We need a plug-in mains supply for our 1U optical line terminal. Two sit side by side, and either must carry the whole terminal: 12 V, 75 W from 100-240 V mains. A dead one mustn't drag the other down. Operators swap them live, by hand and without tools. Each takes an ordinary C13 cord and has its own on/off switch. We'll build 4,000 a year, aiming at €40 each in parts and labour, under 700 g.

The bay is fixed: 155 mm wide, 39 high and 110 deep behind the chassis face, with 180 x 40 of front space. There are M3 threads on 163 mm centres, 19 above the bay floor. At the back is a shrouded DIN 41612 R/2 header for a 48-way female connector, centred across the bay and 10.3 above its floor. The female nose must end 112 behind the chassis face. Mating takes up to 45 N. Allow 60 N for pushing in the mains plug, 50 N for pulling it out, and an 80 N yank at each front fixing. The terminal's fans pull at least 1 litre a second sideways through each bay, at up to 40 °C, and the air should leave no more than 20 K warmer.

It has to pass IEC 62368-1. Our safety people want 6.4 mm over the surface between mains and output, at most 0.1 ohm from the earth pin to any case panel, and no finger reaching live parts when somebody carries one about. We're a sheet-metal and board-assembly shop with a small hand-assembly bench. There's about €10,000 for tooling that only this product can use, so please spend it carefully.

**Design reasoning**

**What the bay and the mains demand**

The module is a drawer with a mains inlet in front and a blind-mating connector behind. The worst electrical case is 75 W at 100 V. The worst mechanical cases are 45 N on the rear connector, 60 N in and 50 N out at the inlet, and 80 N forward at each front fixing.

**1. Convert at high frequency**

A 50 Hz transformer is the simplest start, but an 80 VA toroid weighs about 0.9 kg, over the 700 g limit by itself. I choose a 100 kHz flyback with a 36 g transformer. A forward converter would need a separate output choke, which costs money and board area.

- At 264 V the rectified peak is 264 x 1.414 = 373 V, so the bulk capacitor is rated 400 V.
- The 32:4 winding reflects 12 x 8 = 96 V. The switcher sees 469 V plus its leakage spike, so it is a 700 V part.

**2. Use the terminal's air**

A 40 mm fan doesn't fit a 39 mm bay, and a smaller one adds a wearing part where air already moves. Each side wall has 25 slots of 2.2 x 20, or 1,100 mm² open, so 1 l/s passes at about 0.9 m/s.

I allow 17 W of loss. The air warms by 17 / (1.13 x 1005 x 0.001) = 15 K.

The switcher and the synchronous rectifier each get a folded aluminium sink. At an estimated 40 K/W, the switcher's 1.5 W adds 60 K, which puts it near 115 °C.

**3. A low tray under a deep cover**

A full-height tray with a flat lid would bury the plugs and screws between walls 36 mm high. A tray whose walls end 13.6 mm above the bay floor leaves the work open from the sides. It also stays below the side slots, which start at 14.

The tray is 1.21 mm galvanised steel, because clinched standoffs need about 1 mm or more. Cover and faceplate are 0.91. One 1.5 mm sheet for all three would add about 180 g and break the mass limit.

The faceplate could be the tray's own front, bent up. Then the tray would go through powder coating and need masking at every earth contact. A separate plate keeps paint off the tray.

**4. Slide on runners, not on screws**

The faceplate's lower flange and the cover's hooks lie under the tray. Two embossed runners, 1.1 mm high, carry the module and keep those 0.91 mm layers 0.19 mm off the bay floor. Powder on both faces leaves the faceplate's flange only about 0.03 mm, less than the sheet's tolerance, so that flange must be masked.

The screws there must be flush. A 120 degree countersink for a 5.4 mm head is 0.64 mm deep; at 90 degrees it would be 1.1 mm, deeper than the sheet.

**5. Close the cover over a connector that sticks out**

The connector's nose stands 3 mm beyond the rear wall, so the cover can't drop straight down. It comes down 15 mm too far back, then slides forward. Its two hooks pass under the floor and its roof passes under the faceplate's top flange.

The capacitor clears the roof by 1 mm. The sinks clear the roof's underside by only 0.5 mm, so they stand in a 47 x 60 window throughout the slide.

**6. Keep fingers out of that window**

The earthed sinks, the transformer and the capacitor nearly fill the window. The webs of the sinks are 10 mm apart, too close for a 12 mm finger. Their flanges cover the transistors' leads.

A thin tool would still pass, and the cord can stay in while a module is drawn out. So a self-adhesive polycarbonate label, 59 x 72 and 0.5 thick, closes the window. It laps 6 mm onto the roof all round, where a pushing finger presses it down. The rating is printed on it.

**7. Earth every panel**

The inlet's earth lead goes to its own M4 stud on the bare tray. Three screws join the faceplate to the tray. Two hook screws and eight dimples, 0.4 mm high, join the cover to it. One standoff between the sinks earths both through the board.

Under the boards, trimmed leads end 2.6 mm above the floor, so a 0.5 mm polycarbonate film covers it there.

**8. Dock and release by hand**

Two sprung captive screws with 10.5 mm knurled knobs sit on the 163 mm centres. Retracted, their tips are flush with the faceplate's back and can't catch the chassis. They travel 4.5 mm, nine turns of M3.

The connector is screwed through its own board to two standoffs, so mating loads don't hang on solder. An ideal diode on that board, left undrawn like the other small parts, is to stop a dead module from loading its partner.

**Making**

- **Faceplate, tray and cover:** turret punch and press brake. Dies for three panels, at perhaps €15,000 each, would break the tooling budget and add over €11 a module in the first year. The bends need corner reliefs, and embossed forms stay lower than the sheet is thick.
- **Faceplate finish:** the top flange's rear edge is bevelled on a belt grinder before bending; powder coat follows.
- **Heat sinks:** 8,000 a year of one small shape justify a small progressive die. Nickel plating lets them solder.
- **Film:** steel-rule die, one stroke.
- **Boards:** FR4, etched and drilled, with 6.4 mm kept between mains and output copper.
- **Bought:** inlet with switch, captive screws, 48-way connector, magnetics, semiconductors, plugs, the printed label, clinch hardware and screws.

**Assembly**

1. Press standoffs, nuts and earth stud into the tray.
2. Press the captive screws into the faceplate and snap in the inlet. Screw the faceplate to the tray.
3. Fit the earth lug, then stick down the film.
4. Press a nut into each sink and screw its transistor on. Solder these and the large parts into the boards.
5. Screw down both boards, plug in the leads and set 12.1 V.
6. Press the roof screw's nut into the cover, rivet its rear corners and stick the label over its window. Lower the cover, slide it forward 15 mm and fit its three screws.
7. Test earth bond, insulation and full load.

**Check against the brief**

- **Bay:** met. The body is 154 wide and 38 high over the flange, and ends 109.2 behind the chassis face, rivet heads included. The nose ends at 112.1.
- **Front space:** met, 175 x 38.
- **Mass:** met by estimate, about 600 g: 385 g of steel case and some 215 g of contents.
- **12 V, 75 W, either module alone:** to be tested, including start-up, control loop, trips, emissions and the isolation of a dead partner.
- **C13 cord and switch:** met, by the bought C14 inlet with its rocker.
- **Air:** met by calculation, 15 K; transistor temperatures to be tested.
- **Fingers:** a 12 mm finger can't pass the gaps. The standard's jointed finger has a narrower tip and is to be tested. A thin tool can reach live parts through the slots, so users must never power the module outside its bay. Nothing yet prevents it: the slots need a guard, or the module a device that bars both withdrawal with the cord in and plugging it in outside the bay. The label over the window lies 1.9 mm above the capacitor, and its edges may rub on the bay's mouth. Makers ask for about 3 mm over an 18 mm can's vent, so the can must be 1.1 mm shorter. The label's hold, and the capacitor's venting and the sinks' temperatures under it, are to be tested.
- **6.4 mm separation:** the layout aims at 6.6; to be confirmed on the first boards. IEC 62368-1 as a whole is to be tested.
- **Earth, 0.1 ohm:** to be tested on every module, above all at the faceplate, whose powder coat must not insulate its screws: mask their seats.
- **Swap without tools:** no tool is needed. Nothing ejects the module; it is pulled by its knobs, at 22.5 N each if parting takes 45 N. That grip, and the 12 V rail during a live swap, are to be tested.
- **80 N at a fixing:** the lever to the top flange's end is 4.7 mm, so 376 Nmm over a 34.8 x 0.91 section gives a mean 78 MPa, against at least 140 MPa yield. But the load enters at a 7.1 mm ferrule; spread at 45 degrees, it bends only some 16.5 mm, at 165 MPa. The faceplate's ends therefore need stiffening or thicker sheet. The peak at the reliefs is to be tested.
- **Mating and plug forces:** to be tested. The inlet's snap fingers suit a 1.2 mm panel and the coated faceplate is 1.07, so it has slight play.
- **Cost and tooling:** not costed. Parts, labour and dies must be priced against €40 and €10,000 before release. Punched panels, bought connectors and a single sink shape serve both.

Three trade-offs remain:

- The top flange stands 0.9 mm above the roof. A square edge would catch on the bay's mouth once the front was lifted 1 mm. The flange's rear edge has a 0.6 mm bevel, which allows 1.6 mm; lifted higher, it still catches and must be lowered.
- Upside down, the module enters the bay but stops about 3 mm short without contact; its screws must not be tightened then. This stays open: a key needs a matching stop in the bay, which the buyer must be asked for.
- At 100 V and full load it draws about 1.5 A, and the label on the roof says so.

design.py (build123d, millimetres) builds the pieces and their assembly, and ends with product, the parts list, where each made piece names the folder of its shop programs. Its other words: bodies: what moves as one, the first standing still; joins: how the copies of a body hold; joints: a tree, each at 0 in the pose drawn; holds_by: the pair that keeps a setting, or hand, or load; stops: copies that meet at the end of a range; cables: drawn only; order: each copy with the way it comes from, and how far; show: about six seconds of the product at work; hosted: borne by the machine named in part_of; part_of: the larger machine; yearly: how many are made in a year; spec: the ratings, loads, sizes and flows of such a product; tools: tool points with their payload.

FILE: design.py
"""Slide-in 12 V, 75 W mains supply for a 1U optical line terminal. The faceplate's front lies at y = 0."""
from math import cos, radians, sin, tan

from build123d import *


# Faceplate
T = 0.91  # sheet of faceplate and cover
FACE_W, FACE_H, CORNER_R = 175, 38, 2
MID_Z = FACE_H / 2
FACE_BEND = 0.5
TOP_FLANGE_W, LOW_FLANGE_W, FLANGE_L = 153.6, 152, 12
BEVEL = 0.6  # on the top flange's rear edge, to lead it into the bay
NOTCH_W = 1.6
NOTCH_DEPTH = 1.5  # the reliefs reach past the bends
KNOB_XS = (-81.5, 81.5)
ROOF_SCREW = (0, 7)
FLOOR_SCREWS = [(x, 7) for x in (-60, 0, 60)]
RUNNER_H = 1.1  # the module slides on two runners under the tray
LAP_Z = RUNNER_H - T  # lower flange, hooks and rear wall stay this far off the bay's floor

# Fasteners in the sheet
M3, M3_CLEAR, FLUSH_HEAD = 3, 3.2, 5.4
CONE, FLUSH_L = 120, 4  # all countersinks, and the screws' length
CLINCH_HOLE, CLINCH_SHANK, CLINCH_D, CLINCH_H = 4.2, 0.9, 6.3, 1.5  # self-clinching nuts
WAVE_D, WAVE_T, SPLIT_T = 6, 0.4, 0.6  # spring washers M3 and M2.5
RIVET_D, RIVET_HOLE, RIVET_HEAD = 2.4, 2.5, 4.8
RIVET_XS, RIVET_Z = (-72, 72), 20.5

# Cover
BODY_W, BODY_FRONT, BODY_BACK = 154, 1.6, 110
ROOF_Z, SKIRT_Z = FACE_H - T, 4.5
COVER_BEND = T
SEAM = 0.3  # between the side walls and the rear wall
SIDE_BACK = BODY_BACK - T - SEAM
CORNER_RELIEF = 2.1  # from the outer faces, past the bends
TAB_Z, TAB_H, TAB_L = 14, 13, 9  # rear corner tabs
REST_H, REST_L = 6, 5  # front corner tabs, which slide on the tray's walls and carry the cover there
HOOK_XS, HOOK_W = (-57.5, 57.5), 5
HOOK_NECK, HOOK_PAD = 5, 10  # under the floor each hook widens to a square pad
HOOK_L = HOOK_NECK + HOOK_PAD
HOOK_SCREWS = [(x, BODY_BACK - HOOK_L + HOOK_PAD / 2) for x in HOOK_XS]  # they hold the cover on the earthed tray
RELIEF_W = 1.5
RELIEF_DEPTH = 2.3  # the reliefs reach past the bends
WINDOW_X, WINDOW_Y, WINDOW_W, WINDOW_L, WINDOW_R = 22.5, 62, 47, 60, 3
LABEL_LAP, LABEL_T = 6, 0.5  # the rating label closes the window
VENT_PITCH = 4
LONG_VENT, LONG_VENT_Z = (2.2, 20), 24
SHORT_VENT, SHORT_VENT_Z = (2, 15), 26.3
SIDE_VENTS, SIDE_VENT_Y = 25, 55.5
END_VENTS, END_VENT_XS, MID_VENTS = 10, (-48, 48), 14
ROOF_VENTS = [(-60, 20), (-24.5, 47), (24.5, 47), (60, 20)]  # middle and length
ROOF_VENT_W, ROOF_ROWS, ROOF_VENT_YS = 2, 2, (WINDOW_Y - 40, WINDOW_Y + 40)  # clear of the label
PORT_W, PORT_H, PORT_Z = 50, 14, 10

# Tray
TRAY_T = TRAY_BEND = 1.21
PLAY = 0.4  # to the cover's side walls, and to its corner tabs, which stop on the tray's walls
TRAY_W, TRAY_TOP = BODY_W - 2 * (T + PLAY), TAB_Z - PLAY
FLOOR_Z = RUNNER_H + TRAY_T
RUNNER_XS, RUNNER_Y, RUNNER_W, RUNNER_L, RUNNER_R = (-46, 46), 60, 3, 88, 1
DIMPLE_D, DIMPLE_YS, DIMPLE_Z = 2, (17.5, 42.5, 67.5, 92.5), 9.5  # they bear on the cover's side walls
HOOK_GAP = (HOOK_W + 2 * RELIEF_W, 1.5)
STANDOFF_L, STANDOFF_D = 5, 4.2
EARTH_AT, EARTH_D, EARTH_L, WASHER_T, LUG_T = (58, 17), 4, 8, 0.8, 0.75
FILM_W, FILM_L, FILM_T, FILM_Y = 146, 82, 0.5, 67

# Power entry module: IEC 60320 C14 inlet and a 21 x 15 rocker switch
BEZEL_W, BEZEL_H, BEZEL_T = 49, 24, 2.5
ENTRY_CUT, ENTRY_DEPTH = (46.5, 21.5), 17
ENTRY_GRIP = 1.2  # from bezel to snap fingers; the faceplate is 1.07 with its coats
TAG, TAG_L = (4.8, 0.8), 8
INLET_X, INLET_W, INLET_H, INLET_DEPTH = 9, 24.4, 16.4, 17
LIVE_AT, NEUTRAL_AT, EARTH_PIN_AT = (INLET_X - 7, -2), (INLET_X + 7, -2), (INLET_X, 2)
PIN, PIN_L, EARTH_PIN_L = (2, 4), 12.5, 15.5
SWITCH_X, SWITCH_RIM = -14, (15, 21)
SWITCH_TAGS = [(SWITCH_X, 0), (SWITCH_X, -7)]
ROCKER_W, ROCKER_R, ROCKER_ARC, ROCKER_TILT = 10.6, 8.4, 54, 17

# Captive panel screw M3; its return spring, inside the ferrule, is left undrawn
KNOB_D, KNOB_L, KNOB_OUT, KNURLS, HEAD_D = 10.5, 8.6, 13.5, 52, 6.2
FERRULE_D, FERRULE_L, FERRULE_HOLE = 7.1, 6.5, 5.6
STROKE, THREAD_PITCH, CHAMBER_D, LIP_T = 4.5, 0.5, 8.4, 0.8

# Heat sinks, earthed, each with an insulated TO-220 under its flange; that face of the web lies at y = 0
SINK_T, SINK_L, SINK_H, SINK_FLANGE = 1.52, 30, 28, 12
SINK_BEND = SINK_T
SINK_HOLE_Z = 18
SINK_TABS, SINK_TAB_W = [(-10, SINK_T / 2), (10, SINK_T / 2)], 2.4
PAD_T, TO220_W, TO220_H, TO220_T, TO220_TAB = 0.3, 10.2, 16, 4.7, 2.6
TO220_PINS = [(-2.54, -4.5), (0, -8), (2.54, -4.5)]  # gate, drain and source, bent away from the sink

BOARD_T, BOARD_Z, LEAD_L = 1.6, RUNNER_H + STANDOFF_L, 2.8
PARTS_Z = BOARD_Z + BOARD_T
CONVERTER_W, CONVERTER_L, CONVERTER_Y = 140, 64, 60
CONVERTER_HOLES = [(x, y) for x in (-66, 66) for y in (-28, 28)] + [(-1, -28), (24, 20.5)]  # the last earths both sinks
BULK_D, BULK_PINS, DISC_T = 18, [(3.75, 0), (-3.75, 0)], 0.4
BULK_H = 27.5  # the roof slides over it
CHOKE_D, CHOKE_T, CHOKE_PINS = 17, 8, [(x, y) for x in (-5, 5) for y in (4, -4)]
CORE, BOBBIN_H = (18, 25, 16), 6  # a pair of EQ25 cores
TRANSFORMER_PINS = [(x, (1.5 - i) * pitch) for x, pitch in ((-10, 5), (10, 4)) for i in range(4)]  # unlike pitches key it
PLUG_PITCH, PLUG_H, POST, POST_H = 3.96, 15.5, 1.14, 10.5
MAINS_PINS = [(PLUG_PITCH, 0), (-PLUG_PITCH, 0)]
DC_PINS = [((i - 1.5) * PLUG_PITCH, 0) for i in range(4)]
SINK_PLACES = [Location((17.5, 10.5), -90), Location((30.5, 10.5), 90)]  # too close for a finger to pass between them
ON_CONVERTER = {  # reference: place, pins, hole
    "J1": (Location((-53, -24)), MAINS_PINS, 1.7),
    "L1": (Location((-9, 21)), CHOKE_PINS, 1.1),
    "C2": (Location((11, -16)), BULK_PINS, 1.1),
    "Q1": (SINK_PLACES[0], TO220_PINS, 1.1),
    "T1": (Location((36, -21)), TRANSFORMER_PINS, 1.2),
    "Q2": (SINK_PLACES[1], TO220_PINS, 1.1),
    "J2": (Location((64, -8), -90), DC_PINS, 1.7),
    "HS1": (SINK_PLACES[0], SINK_TABS, 3),
    "HS2": (SINK_PLACES[1], SINK_TABS, 3),
}

# Output socket: DIN 41612 type R/2, 3 x 16; its first row of pins lies at y = 0
GRID, COLUMNS, ROWS = 2.54, 16, 3
NOSE_W, NOSE_H, NOSE_L, NOSE_Z, NOSE_TIP = 44.4, 8.5, 6, 2.6, 12.75
SOCKET_W, SOCKET_FOOT, SOCKET_HOLE = 54, 6, 2.8
CONTACT_HOLE, FUNNEL = (1.1, 0.8), 0.45
SOCKET_HOLES = [(-9.5 * GRID, GRID), (9.5 * GRID, GRID)]
SOCKET_PINS = [((i - 7.5) * GRID, -row * GRID) for row in range(ROWS) for i in range(COLUMNS)]
OUTPUT_X, OUTPUT_Y, OUTPUT_W, OUTPUT_L, OUTPUT_HOLE = 21, 99.25, 98, 12.5, (66, 0)
SOCKET_Y = 1
ON_OUTPUT = {"J1": (Location((36, 0)), DC_PINS, 1.7), "J2": (Location((0, SOCKET_Y)), SOCKET_PINS, 1)}
OUTPUT_SOCKET_HOLES = [(x, y + SOCKET_Y) for x, y in SOCKET_HOLES]
M3_POSTS = [(x, y + CONVERTER_Y) for x, y in CONVERTER_HOLES] + [(OUTPUT_HOLE[0], OUTPUT_Y)]
SOCKET_POSTS = [(x, y + OUTPUT_Y) for x, y in OUTPUT_SOCKET_HOLES]
FILM_HOLES = [((x, y - FILM_Y), d) for places, d in ((M3_POSTS + SOCKET_POSTS, 5), (HOOK_SCREWS, 7)) for x, y in places]

UP = (Align.CENTER, Align.CENTER, Align.MIN)
DOWN = (Align.CENTER, Align.CENTER, Align.MAX)


def bent(t, radius, *points):
    """Section of a bent sheet, from its middle line."""
    with BuildSketch() as section:
        with BuildLine():
            FilletPolyline(*points, radius=radius + t / 2)
        trace(line_width=t)
    return section.sketch


def turned(*outline):
    """A round part about z, from its half section."""
    with BuildPart() as part:
        with BuildSketch(Plane.XZ):
            Polygon(*outline, align=None)
        revolve(axis=Axis.Z)
    return part.part


def cone_depth(head, hole):
    return (head - hole) / 2 / tan(radians(CONE / 2))


def countersink(head, hole):
    """Through one sheet, from its face at z = 0."""
    return turned((0, 0), (0, -T), (hole / 2, -T), (hole / 2, -cone_depth(head, hole)), (head / 2, 0))


def emboss(top, root, high):
    """A form that rises from z = 0 at 45 degrees, from the outlines of its top and its root."""
    with BuildPart() as form:
        add([root.face(), Pos(0, 0, high) * top.face()])
        loft()
    return form.part


def leads(pins, d, top=0):
    """Wire ends that pass through the board."""
    with BuildPart() as wires:
        with Locations(*[(x, y, -LEAD_L) for x, y in pins]):
            Cylinder(d / 2, LEAD_L + top, align=UP)
    return wires.part


def make_faceplate():
    with BuildPart() as plate:
        with BuildSketch(Plane.XZ):
            with Locations((0, MID_Z)):
                RectangleRounded(FACE_W, FACE_H, CORNER_R)
                Rectangle(*ENTRY_CUT, mode=Mode.SUBTRACT)
            with Locations(*[(x, MID_Z) for x in KNOB_XS]):
                Circle(FERRULE_HOLE / 2, mode=Mode.SUBTRACT)
            for z, width in ((LAP_Z, LOW_FLANGE_W), (FACE_H, TOP_FLANGE_W)):
                with Locations((0, z)):
                    Rectangle(width + 2 * NOTCH_W, 2 * NOTCH_DEPTH, mode=Mode.SUBTRACT)
        extrude(amount=-T)
        for root, z, width in ((LAP_Z + NOTCH_DEPTH, LAP_Z + T / 2, LOW_FLANGE_W), (FACE_H - NOTCH_DEPTH, FACE_H - T / 2, TOP_FLANGE_W)):
            with BuildSketch(Plane.YZ):
                add(bent(T, FACE_BEND, (T / 2, root), (T / 2, z), (FLANGE_L, z)))
            extrude(amount=width / 2, both=True)
        with BuildSketch(Plane.YZ):  # bevel
            Polygon((FLANGE_L, FACE_H), (FLANGE_L - BEVEL, FACE_H), (FLANGE_L, FACE_H - BEVEL), align=None)
        extrude(amount=TOP_FLANGE_W / 2, both=True, mode=Mode.SUBTRACT)
        with Locations(*FACE_SCREW_PLACES):
            add(countersink(FLUSH_HEAD, M3_CLEAR), mode=Mode.SUBTRACT)
    return plate.part


def make_cover():
    side, roof, back = (BODY_W - T) / 2, ROOF_Z - T / 2, BODY_BACK - T / 2
    wall_top, hook = ROOF_Z - CORNER_RELIEF, LAP_Z + T / 2
    with BuildPart() as cover:
        with BuildSketch(Plane.XZ.offset(-BODY_FRONT)):  # roof and side walls
            add(bent(T, COVER_BEND, (-side, SKIRT_Z), (-side, roof), (side, roof), (side, SKIRT_Z)))
        extrude(amount=BODY_FRONT - SIDE_BACK)
        with Locations((0, BODY_BACK, ROOF_Z)):
            Box(BODY_W, 2 * CORNER_RELIEF, 2 * CORNER_RELIEF, mode=Mode.SUBTRACT)
        with BuildSketch(Plane.YZ):  # bend into the rear wall
            add(bent(T, COVER_BEND, (BODY_BACK - CORNER_RELIEF, roof), (back, roof), (back, wall_top)))
        extrude(amount=BODY_W / 2 - CORNER_RELIEF, both=True)
        with BuildSketch(Plane.XZ.offset(-BODY_BACK)) as rear:
            with Locations((0, LAP_Z)):
                Rectangle(BODY_W, wall_top - LAP_Z, align=(Align.CENTER, Align.MIN))
            fillet(rear.vertices().group_by(Axis.Y)[0], CORNER_R)
            with Locations(*[(x, LAP_Z) for x in HOOK_XS]):
                Rectangle(HOOK_W + 2 * RELIEF_W, 2 * RELIEF_DEPTH, mode=Mode.SUBTRACT)
            with Locations((0, PORT_Z)):
                Rectangle(PORT_W, PORT_H, mode=Mode.SUBTRACT)
            with Locations(*[(x, LONG_VENT_Z) for x in END_VENT_XS]), GridLocations(VENT_PITCH, 0, END_VENTS, 1):
                Rectangle(*LONG_VENT, mode=Mode.SUBTRACT)
            with Locations((0, SHORT_VENT_Z)), GridLocations(VENT_PITCH, 0, MID_VENTS, 1):
                Rectangle(*SHORT_VENT, mode=Mode.SUBTRACT)
        extrude(amount=T)
        for x in HOOK_XS:  # hooks that slide under the floor
            with BuildSketch(Plane.YZ.offset(x)):
                add(bent(T, COVER_BEND, (back, LAP_Z + RELIEF_DEPTH), (back, hook), (BODY_BACK - HOOK_NECK, hook)))
            extrude(amount=HOOK_W / 2, both=True)
        with Locations(*HOOK_SCREW_PLACES):
            Box(HOOK_PAD, HOOK_PAD, T, align=DOWN)
            add(countersink(FLUSH_HEAD, M3_CLEAR), mode=Mode.SUBTRACT)
        with BuildSketch(Plane.YZ):  # side vents, and reliefs for the corner tabs
            with Locations((SIDE_VENT_Y, LONG_VENT_Z)), GridLocations(VENT_PITCH, 0, SIDE_VENTS, 1):
                Rectangle(*LONG_VENT)
            for y, high in ((BODY_FRONT, REST_H), (BODY_BACK - T - RELIEF_DEPTH, TAB_H)):
                with Locations((y, TAB_Z - RELIEF_W)):
                    Rectangle(RELIEF_DEPTH, high + 2 * RELIEF_W, align=Align.MIN)
        extrude(amount=BODY_W / 2, both=True, mode=Mode.SUBTRACT)
        for root, y, high, length in ((BODY_FRONT + RELIEF_DEPTH, BODY_FRONT + T / 2, REST_H, REST_L),
                                      (BODY_BACK - T - RELIEF_DEPTH, back - T, TAB_H, TAB_L)):
            with BuildSketch(Plane.XY.offset(TAB_Z)):  # corner tabs behind the faceplate and the rear wall
                add(bent(T, COVER_BEND, (side, root), (side, y), (BODY_W / 2 - length, y)))
                mirror(about=Plane.YZ)
            extrude(amount=high)
        with Locations(*RIVET_PLACES):
            add(countersink(RIVET_HEAD, RIVET_HOLE), mode=Mode.SUBTRACT)
            Cylinder(RIVET_HOLE / 2, 2 * T, align=DOWN, mode=Mode.SUBTRACT)
        with BuildSketch(Plane.XY.offset(ROOF_Z)):  # the nut's hole, window and roof vents
            with Locations(ROOF_SCREW):
                Circle(CLINCH_HOLE / 2)
            with Locations((WINDOW_X, WINDOW_Y)):
                RectangleRounded(WINDOW_W, WINDOW_L, WINDOW_R)
            for x, length in ROOF_VENTS:
                with Locations(*[(x, y) for y in ROOF_VENT_YS]), GridLocations(0, VENT_PITCH, 1, ROOF_ROWS):
                    Rectangle(length, ROOF_VENT_W)
        extrude(amount=-T, mode=Mode.SUBTRACT)
    return cover.part


def make_tray():
    side, floor = (TRAY_W - TRAY_T) / 2, RUNNER_H + TRAY_T / 2
    runner = emboss(*[RectangleRounded(RUNNER_W + 2 * h, RUNNER_L + 2 * h, RUNNER_R + h) for h in (0, RUNNER_H)], RUNNER_H)
    dimple = emboss(Circle(DIMPLE_D / 2), Circle(DIMPLE_D / 2 + PLAY), PLAY)
    forms = [(runner, Pos(x, RUNNER_Y, RUNNER_H) * Rot(180, 0, 0)) for x in RUNNER_XS]
    forms += [(dimple, Pos(s * TRAY_W / 2, y, DIMPLE_Z) * Rot(0, s * 90, 0)) for s in (-1, 1) for y in DIMPLE_YS]
    with BuildPart() as tray:
        with BuildSketch(Plane.XZ.offset(-BODY_FRONT)):
            add(bent(TRAY_T, TRAY_BEND, (-side, TRAY_TOP), (-side, floor), (side, floor), (side, TRAY_TOP)))
        extrude(amount=BODY_FRONT - SIDE_BACK)
        for form, place in forms:
            add(place * form)
            add(place * Pos(0, 0, -TRAY_T) * form, mode=Mode.SUBTRACT)
        with BuildSketch(Plane.XY.offset(RUNNER_H)):
            with Locations(*M3_POSTS, *SOCKET_POSTS):
                Circle(STANDOFF_D / 2)
            with Locations(*FLOOR_SCREWS, *HOOK_SCREWS):
                Circle(CLINCH_HOLE / 2)
            with Locations(EARTH_AT):
                Circle(EARTH_D / 2)
            with Locations(*[(x, SIDE_BACK) for x in HOOK_XS]):
                Rectangle(*HOOK_GAP, align=(Align.CENTER, Align.MAX))
        extrude(amount=TRAY_T, mode=Mode.SUBTRACT)
    return tray.part


def make_insulator():
    with BuildPart() as film:
        with BuildSketch():
            RectangleRounded(FILM_W, FILM_L, CORNER_R)
            for at, d in FILM_HOLES:
                with Locations(at):
                    Circle(d / 2, mode=Mode.SUBTRACT)
        extrude(amount=FILM_T)
    return film.part


def make_heat_sink():
    with BuildPart() as sink:
        with BuildSketch(Plane.YZ):
            add(bent(SINK_T, SINK_BEND, (SINK_T / 2, 0), (SINK_T / 2, SINK_H - SINK_T / 2), (SINK_T - SINK_FLANGE, SINK_H - SINK_T / 2)))
        extrude(amount=SINK_L / 2, both=True)
        with Locations(*SINK_TABS):
            Box(SINK_TAB_W, SINK_T, LEAD_L, align=DOWN)
        with Locations(Plane.XZ * Pos(0, SINK_HOLE_Z)):
            Hole(CLINCH_HOLE / 2)
    return sink.part


def drilled(parts):
    """The holes of the parts that stand on a board as pieces of their own."""
    with BuildSketch() as holes:
        for place, pins, hole in parts.values():
            with Locations(place), Locations(*pins):
                Circle(hole / 2)
    return holes.sketch


def make_converter_board():
    with BuildPart() as board:
        with BuildSketch():
            Rectangle(CONVERTER_W, CONVERTER_L)
            with Locations(*CONVERTER_HOLES):
                Circle(M3_CLEAR / 2, mode=Mode.SUBTRACT)
            add(drilled(ON_CONVERTER), mode=Mode.SUBTRACT)
        extrude(amount=BOARD_T)
    return board.part


def make_output_board():
    with BuildPart() as board:
        with BuildSketch():
            with Locations((OUTPUT_X, 0)):
                Rectangle(OUTPUT_W, OUTPUT_L)
            with Locations(OUTPUT_HOLE):
                Circle(M3_CLEAR / 2, mode=Mode.SUBTRACT)
            with Locations(*OUTPUT_SOCKET_HOLES):
                Circle(SOCKET_HOLE / 2, mode=Mode.SUBTRACT)
            add(drilled(ON_OUTPUT), mode=Mode.SUBTRACT)
        extrude(amount=BOARD_T)
    return board.part


# Bought parts. Those in the faceplate have its front at z = 0 and face +z.

def make_inlet_pin(length=PIN_L):
    floor = BEZEL_T - INLET_DEPTH
    with BuildPart() as pin:
        with Locations((0, 0, floor)):
            Box(*PIN, length, align=UP)
            chamfer(pin.edges().group_by(Axis.Z)[-1], 0.5)
            Box(PIN[0], 7, 0.4, align=UP)  # staked shoulder
            Box(*TAG, ENTRY_DEPTH + floor + TAG_L, rotation=(0, 0, 90), align=DOWN)
    return pin.part


def make_switch_tag():
    with BuildPart() as tag:
        with Locations((0, 0, 3 - ENTRY_DEPTH)):
            Box(*TAG, 3 + TAG_L, align=DOWN)
    return tag.part


def make_sleeve():
    with BuildPart() as sleeve:
        with BuildSketch(Plane.XY.offset(-ENTRY_DEPTH)):
            SlotOverall(TAG[0] + 1.2, 2.8)
            Rectangle(TAG[0] - 0.04, TAG[1] - 0.04, mode=Mode.SUBTRACT)  # shrunk tight
            Circle(1, mode=Mode.SUBTRACT)
        extrude(amount=-TAG_L - 1)
    return sleeve.part

def make_entry_housing():
    wall = ENTRY_CUT[1] / 2 - 0.1
    with BuildPart() as housing:
        with BuildSketch():
            RectangleRounded(BEZEL_W, BEZEL_H, 1)
        extrude(amount=BEZEL_T)
        fillet(housing.edges().group_by(Axis.Z)[-1], 0.5)
        Box(ENTRY_CUT[0] - 0.2, 2 * wall, ENTRY_DEPTH, align=DOWN)
        for x in (SWITCH_X, -SWITCH_X):
            with BuildSketch(Plane.YZ.offset(x)):  # snap fingers
                Polygon((wall, -ENTRY_GRIP), (wall, -8), (wall + 0.7, -ENTRY_GRIP), align=None)
                mirror(about=Plane.YZ)
            extrude(amount=3, both=True)
        with BuildSketch(Plane.XY.offset(BEZEL_T)) as recess:  # IEC 60320 C14
            with Locations((INLET_X, 0)):
                Rectangle(INLET_W, INLET_H)
            chamfer(recess.vertices().group_by(Axis.Y)[-1], 4.8)
            fillet(recess.vertices().group_by(Axis.Y)[0], 2.5)
        extrude(amount=-INLET_DEPTH, mode=Mode.SUBTRACT)
        with BuildSketch(Plane.XY.offset(BEZEL_T)):  # seam round the switch's rim
            with Locations((SWITCH_X, 0)):
                RectangleRounded(SWITCH_RIM[0] + 0.6, SWITCH_RIM[1] + 0.6, 0.6)
                RectangleRounded(*SWITCH_RIM, 0.3, mode=Mode.SUBTRACT)
        extrude(amount=-1.5, mode=Mode.SUBTRACT)
        with Locations((SWITCH_X, 0, BEZEL_T)):  # the rocker's well and pivot
            Box(ROCKER_W + 0.4, 2 * ROCKER_R + 0.3, 10, align=DOWN, mode=Mode.SUBTRACT)
        with Locations((SWITCH_X, 0)):
            Cylinder(0.8, ROCKER_W + 2.4, rotation=(0, 90, 0), mode=Mode.SUBTRACT)
        with Locations(LIVE_AT, NEUTRAL_AT, EARTH_PIN_AT):
            add(make_inlet_pin(), mode=Mode.SUBTRACT)
        with Locations(*SWITCH_TAGS):
            add(make_switch_tag(), mode=Mode.SUBTRACT)
    return housing.part


def make_rocker():
    y, z = ROCKER_R * sin(radians(ROCKER_ARC)), ROCKER_R * cos(radians(ROCKER_ARC))
    with BuildPart() as rocker:
        with BuildSketch(Plane.YZ):
            with BuildLine():
                ThreePointArc((-y, z), (0, z - 0.7), (y, z))
                RadiusArc((y, z), (ROCKER_R, 0), ROCKER_R)
                Polyline((ROCKER_R, 0), (0, -2), (-ROCKER_R, 0))
                RadiusArc((-ROCKER_R, 0), (-y, z), ROCKER_R)
            make_face()
        extrude(amount=ROCKER_W / 2, both=True)
        Cylinder(0.75, ROCKER_W + 2.2, rotation=(0, 90, 0))
    return rocker.part

def make_ferrule():
    r, under = FERRULE_D / 2, FERRULE_L - LIP_T
    return turned((1.65, -T), (FERRULE_HOLE / 2, -T), (FERRULE_HOLE / 2, 0), (r, 0), (r, under), (CHAMBER_D / 2 - 0.1, under),
                  (CHAMBER_D / 2 - 0.1, FERRULE_L), (2.5, FERRULE_L), (2.5, 1), (1.65, 1))


def make_knob():
    r, lip, low = KNOB_D / 2, FERRULE_D / 2 + 0.1, KNOB_OUT - KNOB_L
    with BuildPart() as knob:
        add(turned((lip, low), (r - 0.8, low), (r, low + 0.8), (r, KNOB_OUT - 0.3), (r - 0.3, KNOB_OUT), (HEAD_D / 2, KNOB_OUT),
                   (HEAD_D / 2, KNOB_OUT - 1), (CHAMBER_D / 2, KNOB_OUT - 1), (CHAMBER_D / 2, low + LIP_T), (lip, low + LIP_T)))
        with BuildSketch(Plane.XY.offset(KNOB_OUT)):  # straight knurl
            with PolarLocations(r, KNURLS):
                Rectangle(0.3, 0.3, rotation=45)
        extrude(amount=-KNOB_L, mode=Mode.SUBTRACT)
    return knob.part


def cross_recess(span, depth):
    with BuildPart() as recess:
        for plane in (Plane.XZ, Plane.YZ):
            with BuildSketch(plane):
                Polygon((-span / 2, 0), (-0.4, -depth), (0.4, -depth), (span / 2, 0), align=None)
            extrude(amount=span / 9, both=True)
    return recess.part


def make_captive_screw():
    seat, top = FERRULE_L + STROKE, KNOB_OUT - 0.1
    with BuildPart() as screw:
        add(turned((0, -T), (1.1, -T), (M3 / 2, 0.4 - T), (M3 / 2, seat), (CHAMBER_D / 2, seat), (CHAMBER_D / 2, KNOB_OUT - 1),
                   (HEAD_D / 2 - 0.1, KNOB_OUT - 1), (HEAD_D / 2 - 0.1, top), (0, top)))
        with Locations((0, 0, top)):
            add(cross_recess(3.4, 1.8), mode=Mode.SUBTRACT)
            Box(HEAD_D, 0.9, 0.7, align=DOWN, mode=Mode.SUBTRACT)
    return screw.part


def make_flush_screw():
    with BuildPart() as screw:
        add(turned((0, 0), (0, -FLUSH_L), (M3 / 2, -FLUSH_L), (M3 / 2, -cone_depth(FLUSH_HEAD, M3)), (FLUSH_HEAD / 2, 0)))
        add(cross_recess(2.8, 1.5), mode=Mode.SUBTRACT)
    return screw.part


def make_pan_screw(d, length, head, high):
    with BuildPart() as screw:
        Cylinder(head / 2, high, align=UP)
        fillet(screw.edges().sort_by(Axis.Z)[-1], high / 2)
        Cylinder(d / 2, length, align=DOWN)
        with Locations((0, 0, high)):
            add(cross_recess(d, 0.7 * high), mode=Mode.SUBTRACT)
    return screw.part


def make_rivet():
    r, back = RIVET_D / 2, -2 * T
    return turned((0, -1), (0, back - 2.4), (r, back - 2.4), (1.8, back - 0.8), (1.8, back), (r, back), (r, -cone_depth(RIVET_HEAD, RIVET_D)),
                  (RIVET_HEAD / 2, 0), (RIVET_HEAD / 2, 0.1), (1.2, 0.15), (0.75, -0.2), (0.75, -1))


def make_ring(outer, bore, high):  # standoffs without their heads, washers without teeth, wave or split
    with BuildPart() as ring:
        Cylinder(outer / 2, high, align=UP)
        Hole(bore / 2)
    return ring.part


def make_clinch_nut():
    return turned((M3 / 2, -CLINCH_SHANK), (CLINCH_HOLE / 2, -CLINCH_SHANK), (CLINCH_HOLE / 2, 0), (CLINCH_D / 2, 0),
                  (CLINCH_D / 2, CLINCH_H), (M3 / 2, CLINCH_H))


def make_window_label():
    with BuildPart() as label:
        with BuildSketch():
            RectangleRounded(WINDOW_W + 2 * LABEL_LAP, WINDOW_L + 2 * LABEL_LAP, WINDOW_R)
        extrude(amount=LABEL_T)
    return label.part


def make_stud():
    with BuildPart() as stud:
        Cylinder(EARTH_D / 2, EARTH_L, align=UP)
        chamfer(stud.edges().sort_by(Axis.Z)[-1], 0.45)
    return stud.part


def make_nut():
    with BuildPart() as nut:
        with BuildSketch():
            RegularPolygon(3.5, 6, major_radius=False)
        extrude(amount=3.2)
        Hole(EARTH_D / 2)
    return nut.part


def make_lug():
    with BuildPart() as lug:
        with BuildSketch():
            Circle(4)
            Rectangle(7, 4, align=(Align.MAX, Align.CENTER))
            Circle(2.15, mode=Mode.SUBTRACT)
        extrude(amount=LUG_T)
        with BuildSketch(Plane.YZ.offset(-6.2)):  # crimp barrel
            with Locations((0, 1.65)):
                Circle(1.65)
                Circle(0.9, mode=Mode.SUBTRACT)
        extrude(amount=-4.8)
    return lug.part


def make_to220():  # fully moulded, so that no metal faces the sink or the screw
    top, knee = SINK_HOLE_Z + 3.3, 3.5
    root = -PAD_T - TO220_TAB
    with BuildPart() as package:
        with BuildSketch(Plane.XZ.offset(PAD_T)):
            with Locations((0, top)):
                Rectangle(TO220_W, TO220_H, align=(Align.CENTER, Align.MAX))
            with Locations((0, SINK_HOLE_Z)):
                Circle(M3_CLEAR / 2, mode=Mode.SUBTRACT)
        extrude(amount=TO220_TAB)
        with Locations((0, -PAD_T, top - TO220_H)):
            Box(TO220_W, TO220_T, 9.2, align=(Align.CENTER, Align.MAX, Align.MIN))
        add(leads(TO220_PINS, 0.7, knee))
        for x, y in TO220_PINS:  # formed leads
            with Locations((x, root, knee)):
                Box(0.8, root - y, 0.5, align=(Align.CENTER, Align.MAX, Align.MAX))
                Box(0.8, 0.5, top - TO220_H - knee, align=(Align.CENTER, Align.MAX, Align.MIN))
    return package.part


def make_pad():
    with BuildPart() as pad:
        with BuildSketch():
            with Locations((0, -4.5)):
                Rectangle(13, 19)
            Circle(M3_CLEAR / 2, mode=Mode.SUBTRACT)
        extrude(amount=PAD_T)
    return pad.part


def make_bulk_capacitor():
    with BuildPart() as capacitor:
        Cylinder(BULK_D / 2, BULK_H, align=UP)
        fillet(capacitor.edges().filter_by(GeomType.CIRCLE), 1)
        with Locations((0, 0, BULK_H)):
            Cylinder(BULK_D / 2 - 2.5, DISC_T + 0.1, align=DOWN, mode=Mode.SUBTRACT)
        add(leads(BULK_PINS, 0.8))
    return capacitor.part


def make_capacitor_top():
    with BuildPart() as top:
        Cylinder(BULK_D / 2 - 2.5, DISC_T, align=UP)
    return top.part


def make_choke():
    with BuildPart() as choke:
        with BuildSketch(Plane.XZ):  # turns of wire round the ring
            with Locations((0, CHOKE_D / 2 + 1.5)):
                Circle(CHOKE_D / 2 - 0.5)
                with PolarLocations(CHOKE_D / 2 - 0.5, 36):
                    Circle(0.5)
                Circle(3, mode=Mode.SUBTRACT)
        extrude(amount=CHOKE_T / 2, both=True)
        Box(13, CHOKE_T + 2, 2.5, align=UP)
        add(leads(CHOKE_PINS, 0.8))
    return choke.part


def make_transformer():
    with BuildPart() as transformer:
        Box(CORE[1], CORE[1] - 4, BOBBIN_H, align=UP)  # bobbin
        with Locations((0, 0, BOBBIN_H)):
            Box(*CORE, align=UP)
        with Locations((0, 0, BOBBIN_H + CORE[2] / 2)):
            Cylinder(CORE[1] / 2 - 1, CORE[2] - 6)  # taped windings
        add(leads(TRANSFORMER_PINS, 0.9))
    return transformer.part


def make_post():
    with BuildPart() as post:
        with Locations((0, 0, -LEAD_L)):
            Box(POST, POST, LEAD_L + POST_H, align=UP)
    return post.part


def make_header(pins):
    length = 2 * abs(pins[0][0]) + PLUG_PITCH
    with BuildPart() as header:
        with BuildSketch(Plane.YZ):
            Polygon((-3, 0), (4.2, 0), (4.2, 7), (4.8, 7), (4.2, 9.5), (3.2, 9.5), (3.2, 3), (-3, 3), align=None)
        extrude(amount=length / 2, both=True)
        with Locations(*pins):
            add(make_post(), mode=Mode.SUBTRACT)
    return header.part


def make_plug(pins):
    length = 2 * abs(pins[0][0]) + PLUG_PITCH
    with BuildPart() as plug:
        with Locations((0, 0, 3)):
            Box(length, 6, PLUG_H - 3, align=UP)
        with BuildSketch(Plane.YZ):  # latch
            Polygon((3, 11), (4.9, 11), (4.9, 6.9), (4.3, 6.9), (4.9, 5), (5.7, 5), (5.7, 14), (4.9, 14), (4.9, 12), (3, 12), align=None)
        extrude(amount=length / 4, both=True)
        with Locations(*pins):
            Box(POST, POST, POST_H, align=UP, mode=Mode.SUBTRACT)
        with Locations(*[(x, y, PLUG_H) for x, y in pins]):
            Box(3, 3.4, PLUG_H - POST_H + 1, align=DOWN, mode=Mode.SUBTRACT)
    return plug.part


def make_socket():  # its contacts and pins are one with the body
    flange, high = NOSE_TIP - NOSE_L, NOSE_Z + NOSE_H / 2 + 1
    with BuildPart() as mouth:  # a funnel leads each pin in
        with BuildSketch():
            Rectangle(*[size + 2 * FUNNEL for size in CONTACT_HOLE])
        extrude(amount=FUNNEL, taper=45)
        Box(*CONTACT_HOLE, NOSE_L - 1, align=UP)
    with BuildPart() as socket:
        with BuildSketch(Plane.XZ.offset(-flange)):  # nose; its shoulders key it
            with Locations((0, NOSE_Z)):
                Rectangle(NOSE_W - 2, NOSE_H)
            with Locations((0, NOSE_Z - NOSE_H / 2)):
                Rectangle(NOSE_W, 5.5, align=(Align.CENTER, Align.MIN))
        extrude(amount=-NOSE_L)
        chamfer(socket.edges().group_by(Axis.Y)[-1], 0.4)
        with Locations(Pos(0, NOSE_TIP, NOSE_Z) * Rot(90, 0, 0)), GridLocations(GRID, GRID, COLUMNS, ROWS):
            add(mouth.part, mode=Mode.SUBTRACT)
        with Locations((0, flange, NOSE_Z)):
            Box(SOCKET_W, 1.4, NOSE_H + 2, align=(Align.CENTER, Align.MAX, Align.CENTER))
        with Locations((0, flange)):
            for width, depth, height in ((SOCKET_W, flange, SOCKET_FOOT), (NOSE_W - 2, flange + 6, high)):
                Box(width, depth, height, align=(Align.CENTER, Align.MAX, Align.MIN))
        with Locations(*SOCKET_HOLES):
            Cylinder(SOCKET_HOLE / 2, SOCKET_FOOT, align=UP, mode=Mode.SUBTRACT)
        add(leads(SOCKET_PINS, 0.7))
    return socket.part


# Places
FACE_SCREW_PLACES = [Pos(*ROOF_SCREW, FACE_H)] + [Pos(*at, LAP_Z) * Rot(180, 0, 0) for at in FLOOR_SCREWS]
HOOK_SCREW_PLACES = [Pos(*at, LAP_Z) * Rot(180, 0, 0) for at in HOOK_SCREWS]
NUT_PLACES = [Pos(*ROOF_SCREW, ROOF_Z - T) * Rot(180, 0, 0)] + [Pos(*at, FLOOR_Z) for at in FLOOR_SCREWS + HOOK_SCREWS]
RIVET_PLACES = [Pos(x, BODY_BACK, RIVET_Z) * Rot(-90, 0, 0) for x in RIVET_XS]
ENTRY = Pos(0, 0, MID_Z) * Rot(90, 0, 0)
SLEEVE_PLACES = [ENTRY * Location(at, 90) for at in (LIVE_AT, NEUTRAL_AT)] + [ENTRY * Pos(at) for at in SWITCH_TAGS]
KNOB_PLACES = [Pos(x, 0, 0) * ENTRY for x in KNOB_XS]
CONVERTER = {ref: Pos(0, CONVERTER_Y, PARTS_Z) * part[0] for ref, part in ON_CONVERTER.items()}
OUTPUT = {ref: Pos(0, OUTPUT_Y, PARTS_Z) * part[0] for ref, part in ON_OUTPUT.items()}
SINK_SEATS = [CONVERTER[ref] * Pos(0, 0, SINK_HOLE_Z) * Rot(90, 0, 0) for ref in ("HS1", "HS2")]
TO220_FACES = [seat * Pos(0, 0, PAD_T + TO220_TAB) for seat in SINK_SEATS]
DC_PLACES = [CONVERTER["J2"], OUTPUT["J1"]]
LUG = Pos(*EARTH_AT, FLOOR_Z + WASHER_T)

if __name__ == "__main__":
    wave_washer = make_ring(WAVE_D, M3_CLEAR, WAVE_T)
    assembly = Compound(children=[
        Location() * make_tray(),  # Tray-1
        Location() * make_faceplate(),  # Faceplate-1
        Location() * make_cover(),  # Cover-1
        *[place * make_flush_screw() for place in FACE_SCREW_PLACES + HOOK_SCREW_PLACES],  # Flush screw
        *[place * make_clinch_nut() for place in NUT_PLACES],  # Case nut
        *[place * make_rivet() for place in RIVET_PLACES],  # Blind rivet
        Pos(WINDOW_X, WINDOW_Y, ROOF_Z) * make_window_label(),  # Window label-1
        ENTRY * make_entry_housing(),  # Entry housing-1
        *[ENTRY * Pos(at) * make_inlet_pin() for at in (LIVE_AT, NEUTRAL_AT)],  # Inlet pin
        ENTRY * Pos(EARTH_PIN_AT) * make_inlet_pin(EARTH_PIN_L),  # Earth pin-1
        *[ENTRY * Pos(at) * make_switch_tag() for at in SWITCH_TAGS],  # Switch tag
        *[place * make_sleeve() for place in SLEEVE_PLACES],  # Tag sleeve
        ENTRY * Pos(SWITCH_X, 0) * Rot(ROCKER_TILT, 0, 0) * make_rocker(),  # Rocker-1
        *[place * make_ferrule() for place in KNOB_PLACES],  # Ferrule
        *[place * make_knob() for place in KNOB_PLACES],  # Knob
        *[place * make_captive_screw() for place in KNOB_PLACES],  # Captive screw
        *[Pos(x, y, RUNNER_H) * make_ring(STANDOFF_D, M3, STANDOFF_L) for x, y in M3_POSTS],  # Standoff
        *[Pos(x, y, RUNNER_H) * make_ring(STANDOFF_D, 2.5, STANDOFF_L) for x, y in SOCKET_POSTS],  # Socket standoff
        Pos(*EARTH_AT, RUNNER_H) * make_stud(),  # Earth stud-1
        Pos(*EARTH_AT, FLOOR_Z) * make_ring(8, 4.3, WASHER_T),  # Toothed washer-1
        LUG * make_lug(),  # Earth lug-1
        LUG * Pos(0, 0, LUG_T) * make_nut(),  # Earth nut-1
        Pos(0, FILM_Y, FLOOR_Z) * make_insulator(),  # Insulator-1
        Pos(0, CONVERTER_Y, BOARD_Z) * make_converter_board(),  # Converter board-1
        *[CONVERTER[ref] * make_heat_sink() for ref in ("HS1", "HS2")],  # Heat sink
        *[seat * Pos(0, 0, -SINK_T) * Rot(180, 0, 0) * make_clinch_nut() for seat in SINK_SEATS],  # Sink nut
        *[seat * make_pad() for seat in SINK_SEATS],  # Thermal pad
        CONVERTER["Q1"] * make_to220(),  # Switcher-1
        CONVERTER["Q2"] * make_to220(),  # Rectifier-1
        *[face * wave_washer for face in TO220_FACES],  # Sink washer
        *[face * Pos(0, 0, WAVE_T) * make_pan_screw(M3, 8, 5.6, 2.4) for face in TO220_FACES],  # Sink screw
        CONVERTER["L1"] * make_choke(),  # Ring choke-1
        CONVERTER["C2"] * make_bulk_capacitor(),  # Bulk capacitor-1
        CONVERTER["C2"] * Pos(0, 0, BULK_H - DISC_T - 0.1) * make_capacitor_top(),  # Capacitor top-1
        CONVERTER["T1"] * make_transformer(),  # Transformer-1
        CONVERTER["J1"] * make_header(MAINS_PINS),  # Mains header-1
        *[CONVERTER["J1"] * Pos(pin) * make_post() for pin in MAINS_PINS],  # Mains post
        CONVERTER["J1"] * make_plug(MAINS_PINS),  # Mains plug-1
        *[place * make_header(DC_PINS) for place in DC_PLACES],  # DC header
        *[place * Pos(pin) * make_post() for place in DC_PLACES for pin in DC_PINS],  # DC post
        *[place * make_plug(DC_PINS) for place in DC_PLACES],  # DC plug
        Pos(0, OUTPUT_Y, BOARD_Z) * make_output_board(),  # Output board-1
        OUTPUT["J2"] * make_socket(),  # Output socket-1
        *[Pos(x, y, PARTS_Z) * wave_washer for x, y in M3_POSTS],  # Board washer
        *[Pos(x, y, PARTS_Z + WAVE_T) * make_pan_screw(M3, 6, 5.6, 2.4) for x, y in M3_POSTS],  # Board screw
        *[Pos(x, y, PARTS_Z + SOCKET_FOOT) * make_ring(5.1, 2.6, SPLIT_T) for x, y in SOCKET_POSTS],  # Socket washer
        *[Pos(x, y, PARTS_Z + SOCKET_FOOT + SPLIT_T) * make_pan_screw(2.5, 12, 5, 2.1) for x, y in SOCKET_POSTS],  # Socket screw
    ])


def copies(name, count):
    return [f"{name}-{i + 1}" for i in range(count)]


def bought(name, material, finish, grams, **more):
    return {"bought": name, "material": material, "finish": finish, "grams": grams, **more}


def thread(male, d, pitch, start, end):
    return [{"male": male, "d": d, "pitch": pitch, "from": [0, 0, start], "to": [0, 0, end]}]


def wire(colour, *stations):
    return {"d": 2, "finish": f"{colour} plastic", "through": [["frame", list(at), list(way)] for at, way in stations]}


def tag(at):
    return (ENTRY * Pos(*at, 1 - ENTRY_DEPTH - TAG_L)).position


def mouth(place, pin):
    return (place * Pos(*pin, POST_H)).position


def put(names, way=(0, 0, 1), travel=40):
    return {"put": names, "from": list(way), "travel": travel}


def sink_steps(n, device, way):
    stack = (f"Thermal pad-{n}", device, f"Sink washer-{n}", f"Sink screw-{n}")
    return [put([f"Heat sink-{n}"]), put([f"Sink nut-{n}"], [-v for v in way], 10)] + [put([name], way, 15) for name in stack]


FRONT, BACK, ABOVE, BELOW, LEFT, RIGHT = (0, -1, 0), (0, 1, 0), (0, 0, 1), (0, 0, -1), (-1, 0, 0), (1, 0, 0)
ENTRY_UNIT = "IEC appliance inlet with switch, C14, 10 A, snap-in, 1.2 mm, 49 x 24"
CAPTIVE_UNIT = "spring-loaded captive panel screw M3, self-clinching, knurled knob 10.5"
BULK_UNIT = "electrolytic capacitor 120 uF 400 V 105 C, 18 x 27.5 at most, sleeved, with insulating end disc"
WAVE_UNIT = "curved spring washer DIN 137 A 3, 3.2 x 6 x 0.4"
MAINS_UNIT = "locking pin header 3.96, 2 of 3 ways, 10 A 250 V"
DC_UNIT = "locking pin header 3.96, 4 ways, 10 A"
MAINS_POSTS, DC_POSTS = copies("Mains post", 2), copies("DC post", 8)
FLOOR_NUTS, SLEEVES = copies("Case nut", len(NUT_PLACES))[1:], copies("Tag sleeve", 4)
STANDOFFS = copies("Standoff", len(M3_POSTS)) + copies("Socket standoff", 2)
HOME = 360 * STROKE / THREAD_PITCH

product = {
    "name": "Redundant AC power module for an optical line terminal, 12 V 75 W",
    "yearly": 4000,
    "part_of": "optical line terminal",
    "pieces": {
        "Faceplate": {"folder": "faceplate", "material": "steel DC01", "finish": "#58565b paint"},
        "Cover": {"folder": "cover", "material": "galvanised steel DX51D", "finish": "zinc steel"},
        "Tray": {"folder": "tray", "material": "galvanised steel DX51D", "finish": "zinc steel"},
        "Insulator": {"folder": "insulator", "material": "PC V0", "finish": "black plastic"},
        "Heat sink": {"folder": "heat_sink", "material": "aluminium 3003-H14", "finish": "nickel"},
        "Converter board": {"folder": "converter_board", "material": "FR4", "finish": "green plastic"},
        "Output board": {"folder": "output_board", "material": "FR4", "finish": "green plastic"},
        "Entry housing": bought(ENTRY_UNIT, "PA6 V0", "#302b2b plastic", 14),
        "Rocker": bought(ENTRY_UNIT, "PA6 V0", "#302b2b plastic", 1),
        "Inlet pin": bought(ENTRY_UNIT, "brass", "nickel", 1.1),
        "Earth pin": bought(ENTRY_UNIT, "brass", "nickel", 1.3),
        "Switch tag": bought(ENTRY_UNIT, "brass", "tin", 0.4),
        "Ferrule": bought(CAPTIVE_UNIT, "steel", "nickel", 1.3),
        "Knob": bought(CAPTIVE_UNIT, "aluminium", "aluminium", 0.8),
        "Captive screw": bought(CAPTIVE_UNIT, "stainless steel", "stainless steel", 1.5, hosted=True, threads=thread(True, M3, THREAD_PITCH, STROKE, -T)),
        "Flush screw": bought("countersunk screw M3 x 4, thin 120 degree head, cross recess, locking patch", "steel", "blackened steel", 0.3, threads=thread(True, M3, 0.5, -0.7, -FLUSH_L)),
        "Blind rivet": bought("blind rivet 2.4 x 4, countersunk, aluminium, grip 0.5 to 2", "aluminium", "aluminium", 0.1, set=True),

        "Window label": bought("self-adhesive polycarbonate label V-0, 59 x 72 x 0.5, printed 100-240 V AC 50-60 Hz 1.5 A, 12 V DC 6.25 A", "PC V0", "white plastic", 2.5),
        "Case nut": {"bought": "CLINCH M3"},
        "Sink nut": {"bought": "CLINCH M3"},
        "Board washer": bought(WAVE_UNIT, "spring steel", "zinc steel", 0.06),
        "Sink washer": bought(WAVE_UNIT, "spring steel", "zinc steel", 0.06),
        "Socket washer": bought("spring lock washer DIN 127 B 2.5", "spring steel", "zinc steel", 0.05),
        "Tag sleeve": bought("heat-shrink sleeve 4.8 x 9, 600 V, flame-retardant", "polyolefin", "black rubber", 0.1),
        "Standoff": {"bought": "STANDOFF M3x5"},
        "Socket standoff": {"bought": "STANDOFF M2.5x5"},
        "Board screw": {"bought": "ISO7045 M3x6"},
        "Sink screw": {"bought": "ISO7045 M3x8"},
        "Socket screw": {"bought": "ISO7045 M2.5x12"},
        "Earth stud": {"bought": "STUD M4x8"},
        "Earth nut": {"bought": "ISO4032 M4"},
        "Toothed washer": bought("toothed lock washer DIN 6798 A 4.3", "spring steel", "zinc steel", 0.2),
        "Earth lug": bought("crimp ring terminal M4, 0.5-1.5 mm2", "copper", "tin", 0.6),
        "Switcher": bought("MOSFET IPA70R360P7S, 700 V 0.36 ohm, TO-220 fully insulated, 2.5 kV, loss 1.5 W", "epoxy", "black plastic", 2),
        "Rectifier": bought("synchronous rectifier MOSFET IPA083N10N5, 100 V 8.3 milliohm, TO-220 fully insulated, loss 1.2 W", "epoxy", "black plastic", 2),
        "Thermal pad": bought("insulating thermal pad TO-220, 13 x 19 x 0.3", "silicone", "grey rubber", 0.1),
        "Ring choke": bought("common-mode ring choke 2 x 10 mH 2 A", "copper", "copper", 9),
        "Bulk capacitor": bought(BULK_UNIT, "aluminium", "#1c1e26 plastic", 11),
        "Capacitor top": bought(BULK_UNIT, "PET", "#e4e6ea plastic", 0.1),  # the disc over the can's end
        "Transformer": bought("flyback transformer EQ25, 75 W, 100 kHz, 32:4:5 turns, 250 uH, leakage 3 uH at most, triple-insulated secondary, taped core, 3 kV", "ferrite", "#7a3518 plastic", 36),
        "Mains header": bought(MAINS_UNIT, "PA6 V0", "white plastic", 0.4),
        "Mains post": bought(MAINS_UNIT, "brass", "tin", 0.15),
        "Mains plug": bought("crimp plug with latch 3.96, 2 of 3 ways, 10 A 250 V", "PA6 V0", "white plastic", 1),
        "DC header": bought(DC_UNIT, "PA6 V0", "white plastic", 0.5),
        "DC post": bought(DC_UNIT, "brass", "tin", 0.15),
        "DC plug": bought("crimp plug with latch 3.96, 4 ways, 10 A", "PA6 V0", "white plastic", 1.5),
        "Output socket": bought("DIN 41612 type R/2 female connector, 48 ways, right angle, 2 A a contact", "PBT-GF30 V0", "#ddd5b8 plastic", 9),
    },
    "bodies": {"frame": ["Tray-1"], "rocker": ["Rocker-1"], "left screw": ["Knob-1", "Captive screw-1"], "right screw": ["Knob-2", "Captive screw-2"]},

    "joins": [
        # Standoffs, nuts, stud and ferrules are self-clinching: the sheet flows into a groove that isn't drawn
        *[[name, "Tray-1", "press"] for name in STANDOFFS + FLOOR_NUTS + ["Earth stud-1"]],
        ["Case nut-1", "Cover-1", "press"], ["Sink nut-1", "Heat sink-1", "press"], ["Sink nut-2", "Heat sink-2", "press"],
        *[[name, "Faceplate-1", "press"] for name in copies("Ferrule", 2)],
        ["Entry housing-1", "Faceplate-1", "snap"],
        *[[*pair, "press"] for pair in zip(SLEEVES, copies("Inlet pin", 2) + copies("Switch tag", 2))],  # shrunk on by heat
        ["Insulator-1", "Tray-1", "glue"],  # self-adhesive film
        ["Window label-1", "Cover-1", "glue"],
        *[[name, "Converter board-1", "solder"] for name in copies("Heat sink", 2) + MAINS_POSTS + DC_POSTS[:4] + [
            "Switcher-1", "Rectifier-1", "Ring choke-1", "Bulk capacitor-1", "Transformer-1"]],
        *[[name, "Output board-1", "solder"] for name in DC_POSTS[4:] + ["Output socket-1"]],
        ["Mains plug-1", "Mains header-1", "snap"], ["DC plug-1", "DC header-1", "snap"], ["DC plug-2", "DC header-2", "snap"],
    ],
    "joints": [
        {"name": "switch", "type": "hinge", "on": "frame", "moves": "rocker", "at": [SWITCH_X, 0, MID_Z], "axis": LEFT, "range": [0, 2 * ROCKER_TILT],
         "holds_by": ["Rocker-1", "Entry housing-1"]},
        # A finger first pushes each screw against its spring, until the host's thread takes it
        *[{"name": f"{side} screw", "type": "screw", "on": "frame", "moves": f"{side} screw", "at": [x, 0, MID_Z], "axis": BACK,
           "pitch": THREAD_PITCH, "range": [0, HOME], "hosted": True} for side, x in zip(("left", "right"), KNOB_XS)],
    ],
    "stops": [{"joint": f"{side} screw", "at": at, "between": [f"{name}-{n}", f"Ferrule-{n}"]}
              for n, side in ((1, "left"), (2, "right")) for at, name in ((0, "Knob"), (HOME, "Captive screw"))],
    "cables": [  # 0.8 mm2, soldered to the tags; in the plugs they end on the posts, without their crimp contacts
        wire("#6b3a1e", (tag(LIVE_AT), BACK), ((-6, 31, 19), LEFT), (tag(SWITCH_TAGS[0]), FRONT)),
        wire("#6b3a1e", (tag(SWITCH_TAGS[1]), BACK), ((-24, 30.5, 17), (-1, 0, 0.7)), ((-43, 34, 29), LEFT), (mouth(CONVERTER["J1"], MAINS_PINS[0]), BELOW)),
        wire("#1f4fa8", (tag(NEUTRAL_AT), BACK), ((18, 30, 20), (0, 0.5, 1)), ((9, 32.5, 24), LEFT), ((-20, 31, 27), LEFT), ((-48, 37, 32), LEFT), (mouth(CONVERTER["J1"], MAINS_PINS[1]), BELOW)),
        wire("#8fb02a", (tag(EARTH_PIN_AT), BACK), ((11, 28, 24), (0.5, 0, 1)), ((27, 20, 20), (0.5, -0.3, -1)), ((LUG * Pos(-9, 0, 1.65)).position, RIGHT)),
        *[wire(colour, (mouth(DC_PLACES[0], pin), ABOVE), ((63 + 2.5 * i, 82, 32), BACK), ((50, 94 + 2.5 * i, 33.5 - i), LEFT), (mouth(DC_PLACES[1], pin), BELOW))
          for i, (pin, colour) in enumerate(zip(DC_PINS, ("red", "red", "black", "black")))],
    ],
    "order": [
        {"put": ["Tray-1"]},
        put(STANDOFFS + ["Earth stud-1"], BELOW, 10),
        put(FLOOR_NUTS),
        {"group": "front", "steps": [
            put(["Faceplate-1"]),
            *[put([f"Ferrule-{n}", f"Knob-{n}", f"Captive screw-{n}"], FRONT, 10) for n in (1, 2)],
            put(["Entry housing-1", "Rocker-1", "Earth pin-1"] + copies("Inlet pin", 2) + copies("Switch tag", 2), FRONT),
            put(SLEEVES, BACK, 15)]},
        put(["@front"], FRONT),
        put(copies("Flush screw", 4)[1:], BELOW, 10),
        put(["Toothed washer-1"]), put(["Earth lug-1"]), put(["Earth nut-1"]),
        put(["Insulator-1"]),
        {"group": "switcher", "steps": sink_steps(1, "Switcher-1", LEFT)},
        {"group": "rectifier", "steps": sink_steps(2, "Rectifier-1", RIGHT)},
        {"group": "converter", "steps": [
            put(["Converter board-1"]), put(["@switcher"]), put(["@rectifier"]), put(["Bulk capacitor-1", "Capacitor top-1"]),
            put(["Ring choke-1", "Transformer-1"]), put(["Mains header-1"] + MAINS_POSTS), put(["DC header-1"] + DC_POSTS[:4])]},
        put(["@converter"]),
        {"group": "output", "steps": [put(["Output board-1"]), put(["Output socket-1"]), put(["DC header-2"] + DC_POSTS[4:])]},
        put(["@output"]),
        put(copies("Board washer", len(M3_POSTS)) + copies("Socket washer", 2)),
        put(copies("Board screw", len(M3_POSTS)) + copies("Socket screw", 2)),
        put(["Mains plug-1"] + copies("DC plug", 2)),
        # The trimmer is set to 12.1 V before the cover goes on
        {"group": "hood", "steps": [put(["Cover-1"]), put(["Case nut-1"], BELOW, 10), put(copies("Blind rivet", 2), BACK, 10), put(["Window label-1"])]},
        {"put": ["@hood"], "path": [[0, HOOK_L, 0], [0, 0, 45]]},
        put(["Flush screw-1"]), put(["Flush screw-5", "Flush screw-6"], BELOW, 10),
    ],
    "show": [
        {"move": {"left screw": HOME, "right screw": HOME}, "seconds": 2.5},
        {"move": {"switch": 2 * ROCKER_TILT}, "seconds": 0.6},
        {"move": {"switch": 0}, "seconds": 0.9},
        {"move": {"left screw": 0, "right screw": 0}, "seconds": 2},
    ],
    "spec": {
        "size": [FACE_W, None, FACE_H], "grams": 600, "volts": 230, "watts": 75,  # 100 to 240 V in, 75 W out
        "mates": [["Entry housing-1", "C14"], ["Output socket-1", "DIN 41612 R/2"], ["Captive screw-1", "M3"]],
        "amps": {"DC post-1": 3.2},
        # Peak volts on its leads; they and the primary's pads lie below the earthed sinks, which nearly fill the window
        "live": {"Switcher-1": 600},
        # Both screws free it and both knobs are gripped
        "swap": {"pull": FRONT, "grip": "Knob-1", "release": "left screw", "tools": False, "undo": copies("Captive screw", 2)},
        # The most that the host's fans must carry off, with 0.25 m/s in the case; the side that they draw from
        "air": {"in": LEFT, "watts": 17, "rise": 15},
        "loads": [{"on": "Output socket-1", "newtons": 45, "way": FRONT}, {"on": "Ferrule-1", "newtons": 80, "way": FRONT},
                  {"on": "Entry housing-1", "newtons": 60, "way": BACK}, {"on": "Entry housing-1", "newtons": 50, "way": FRONT}],
    },
}
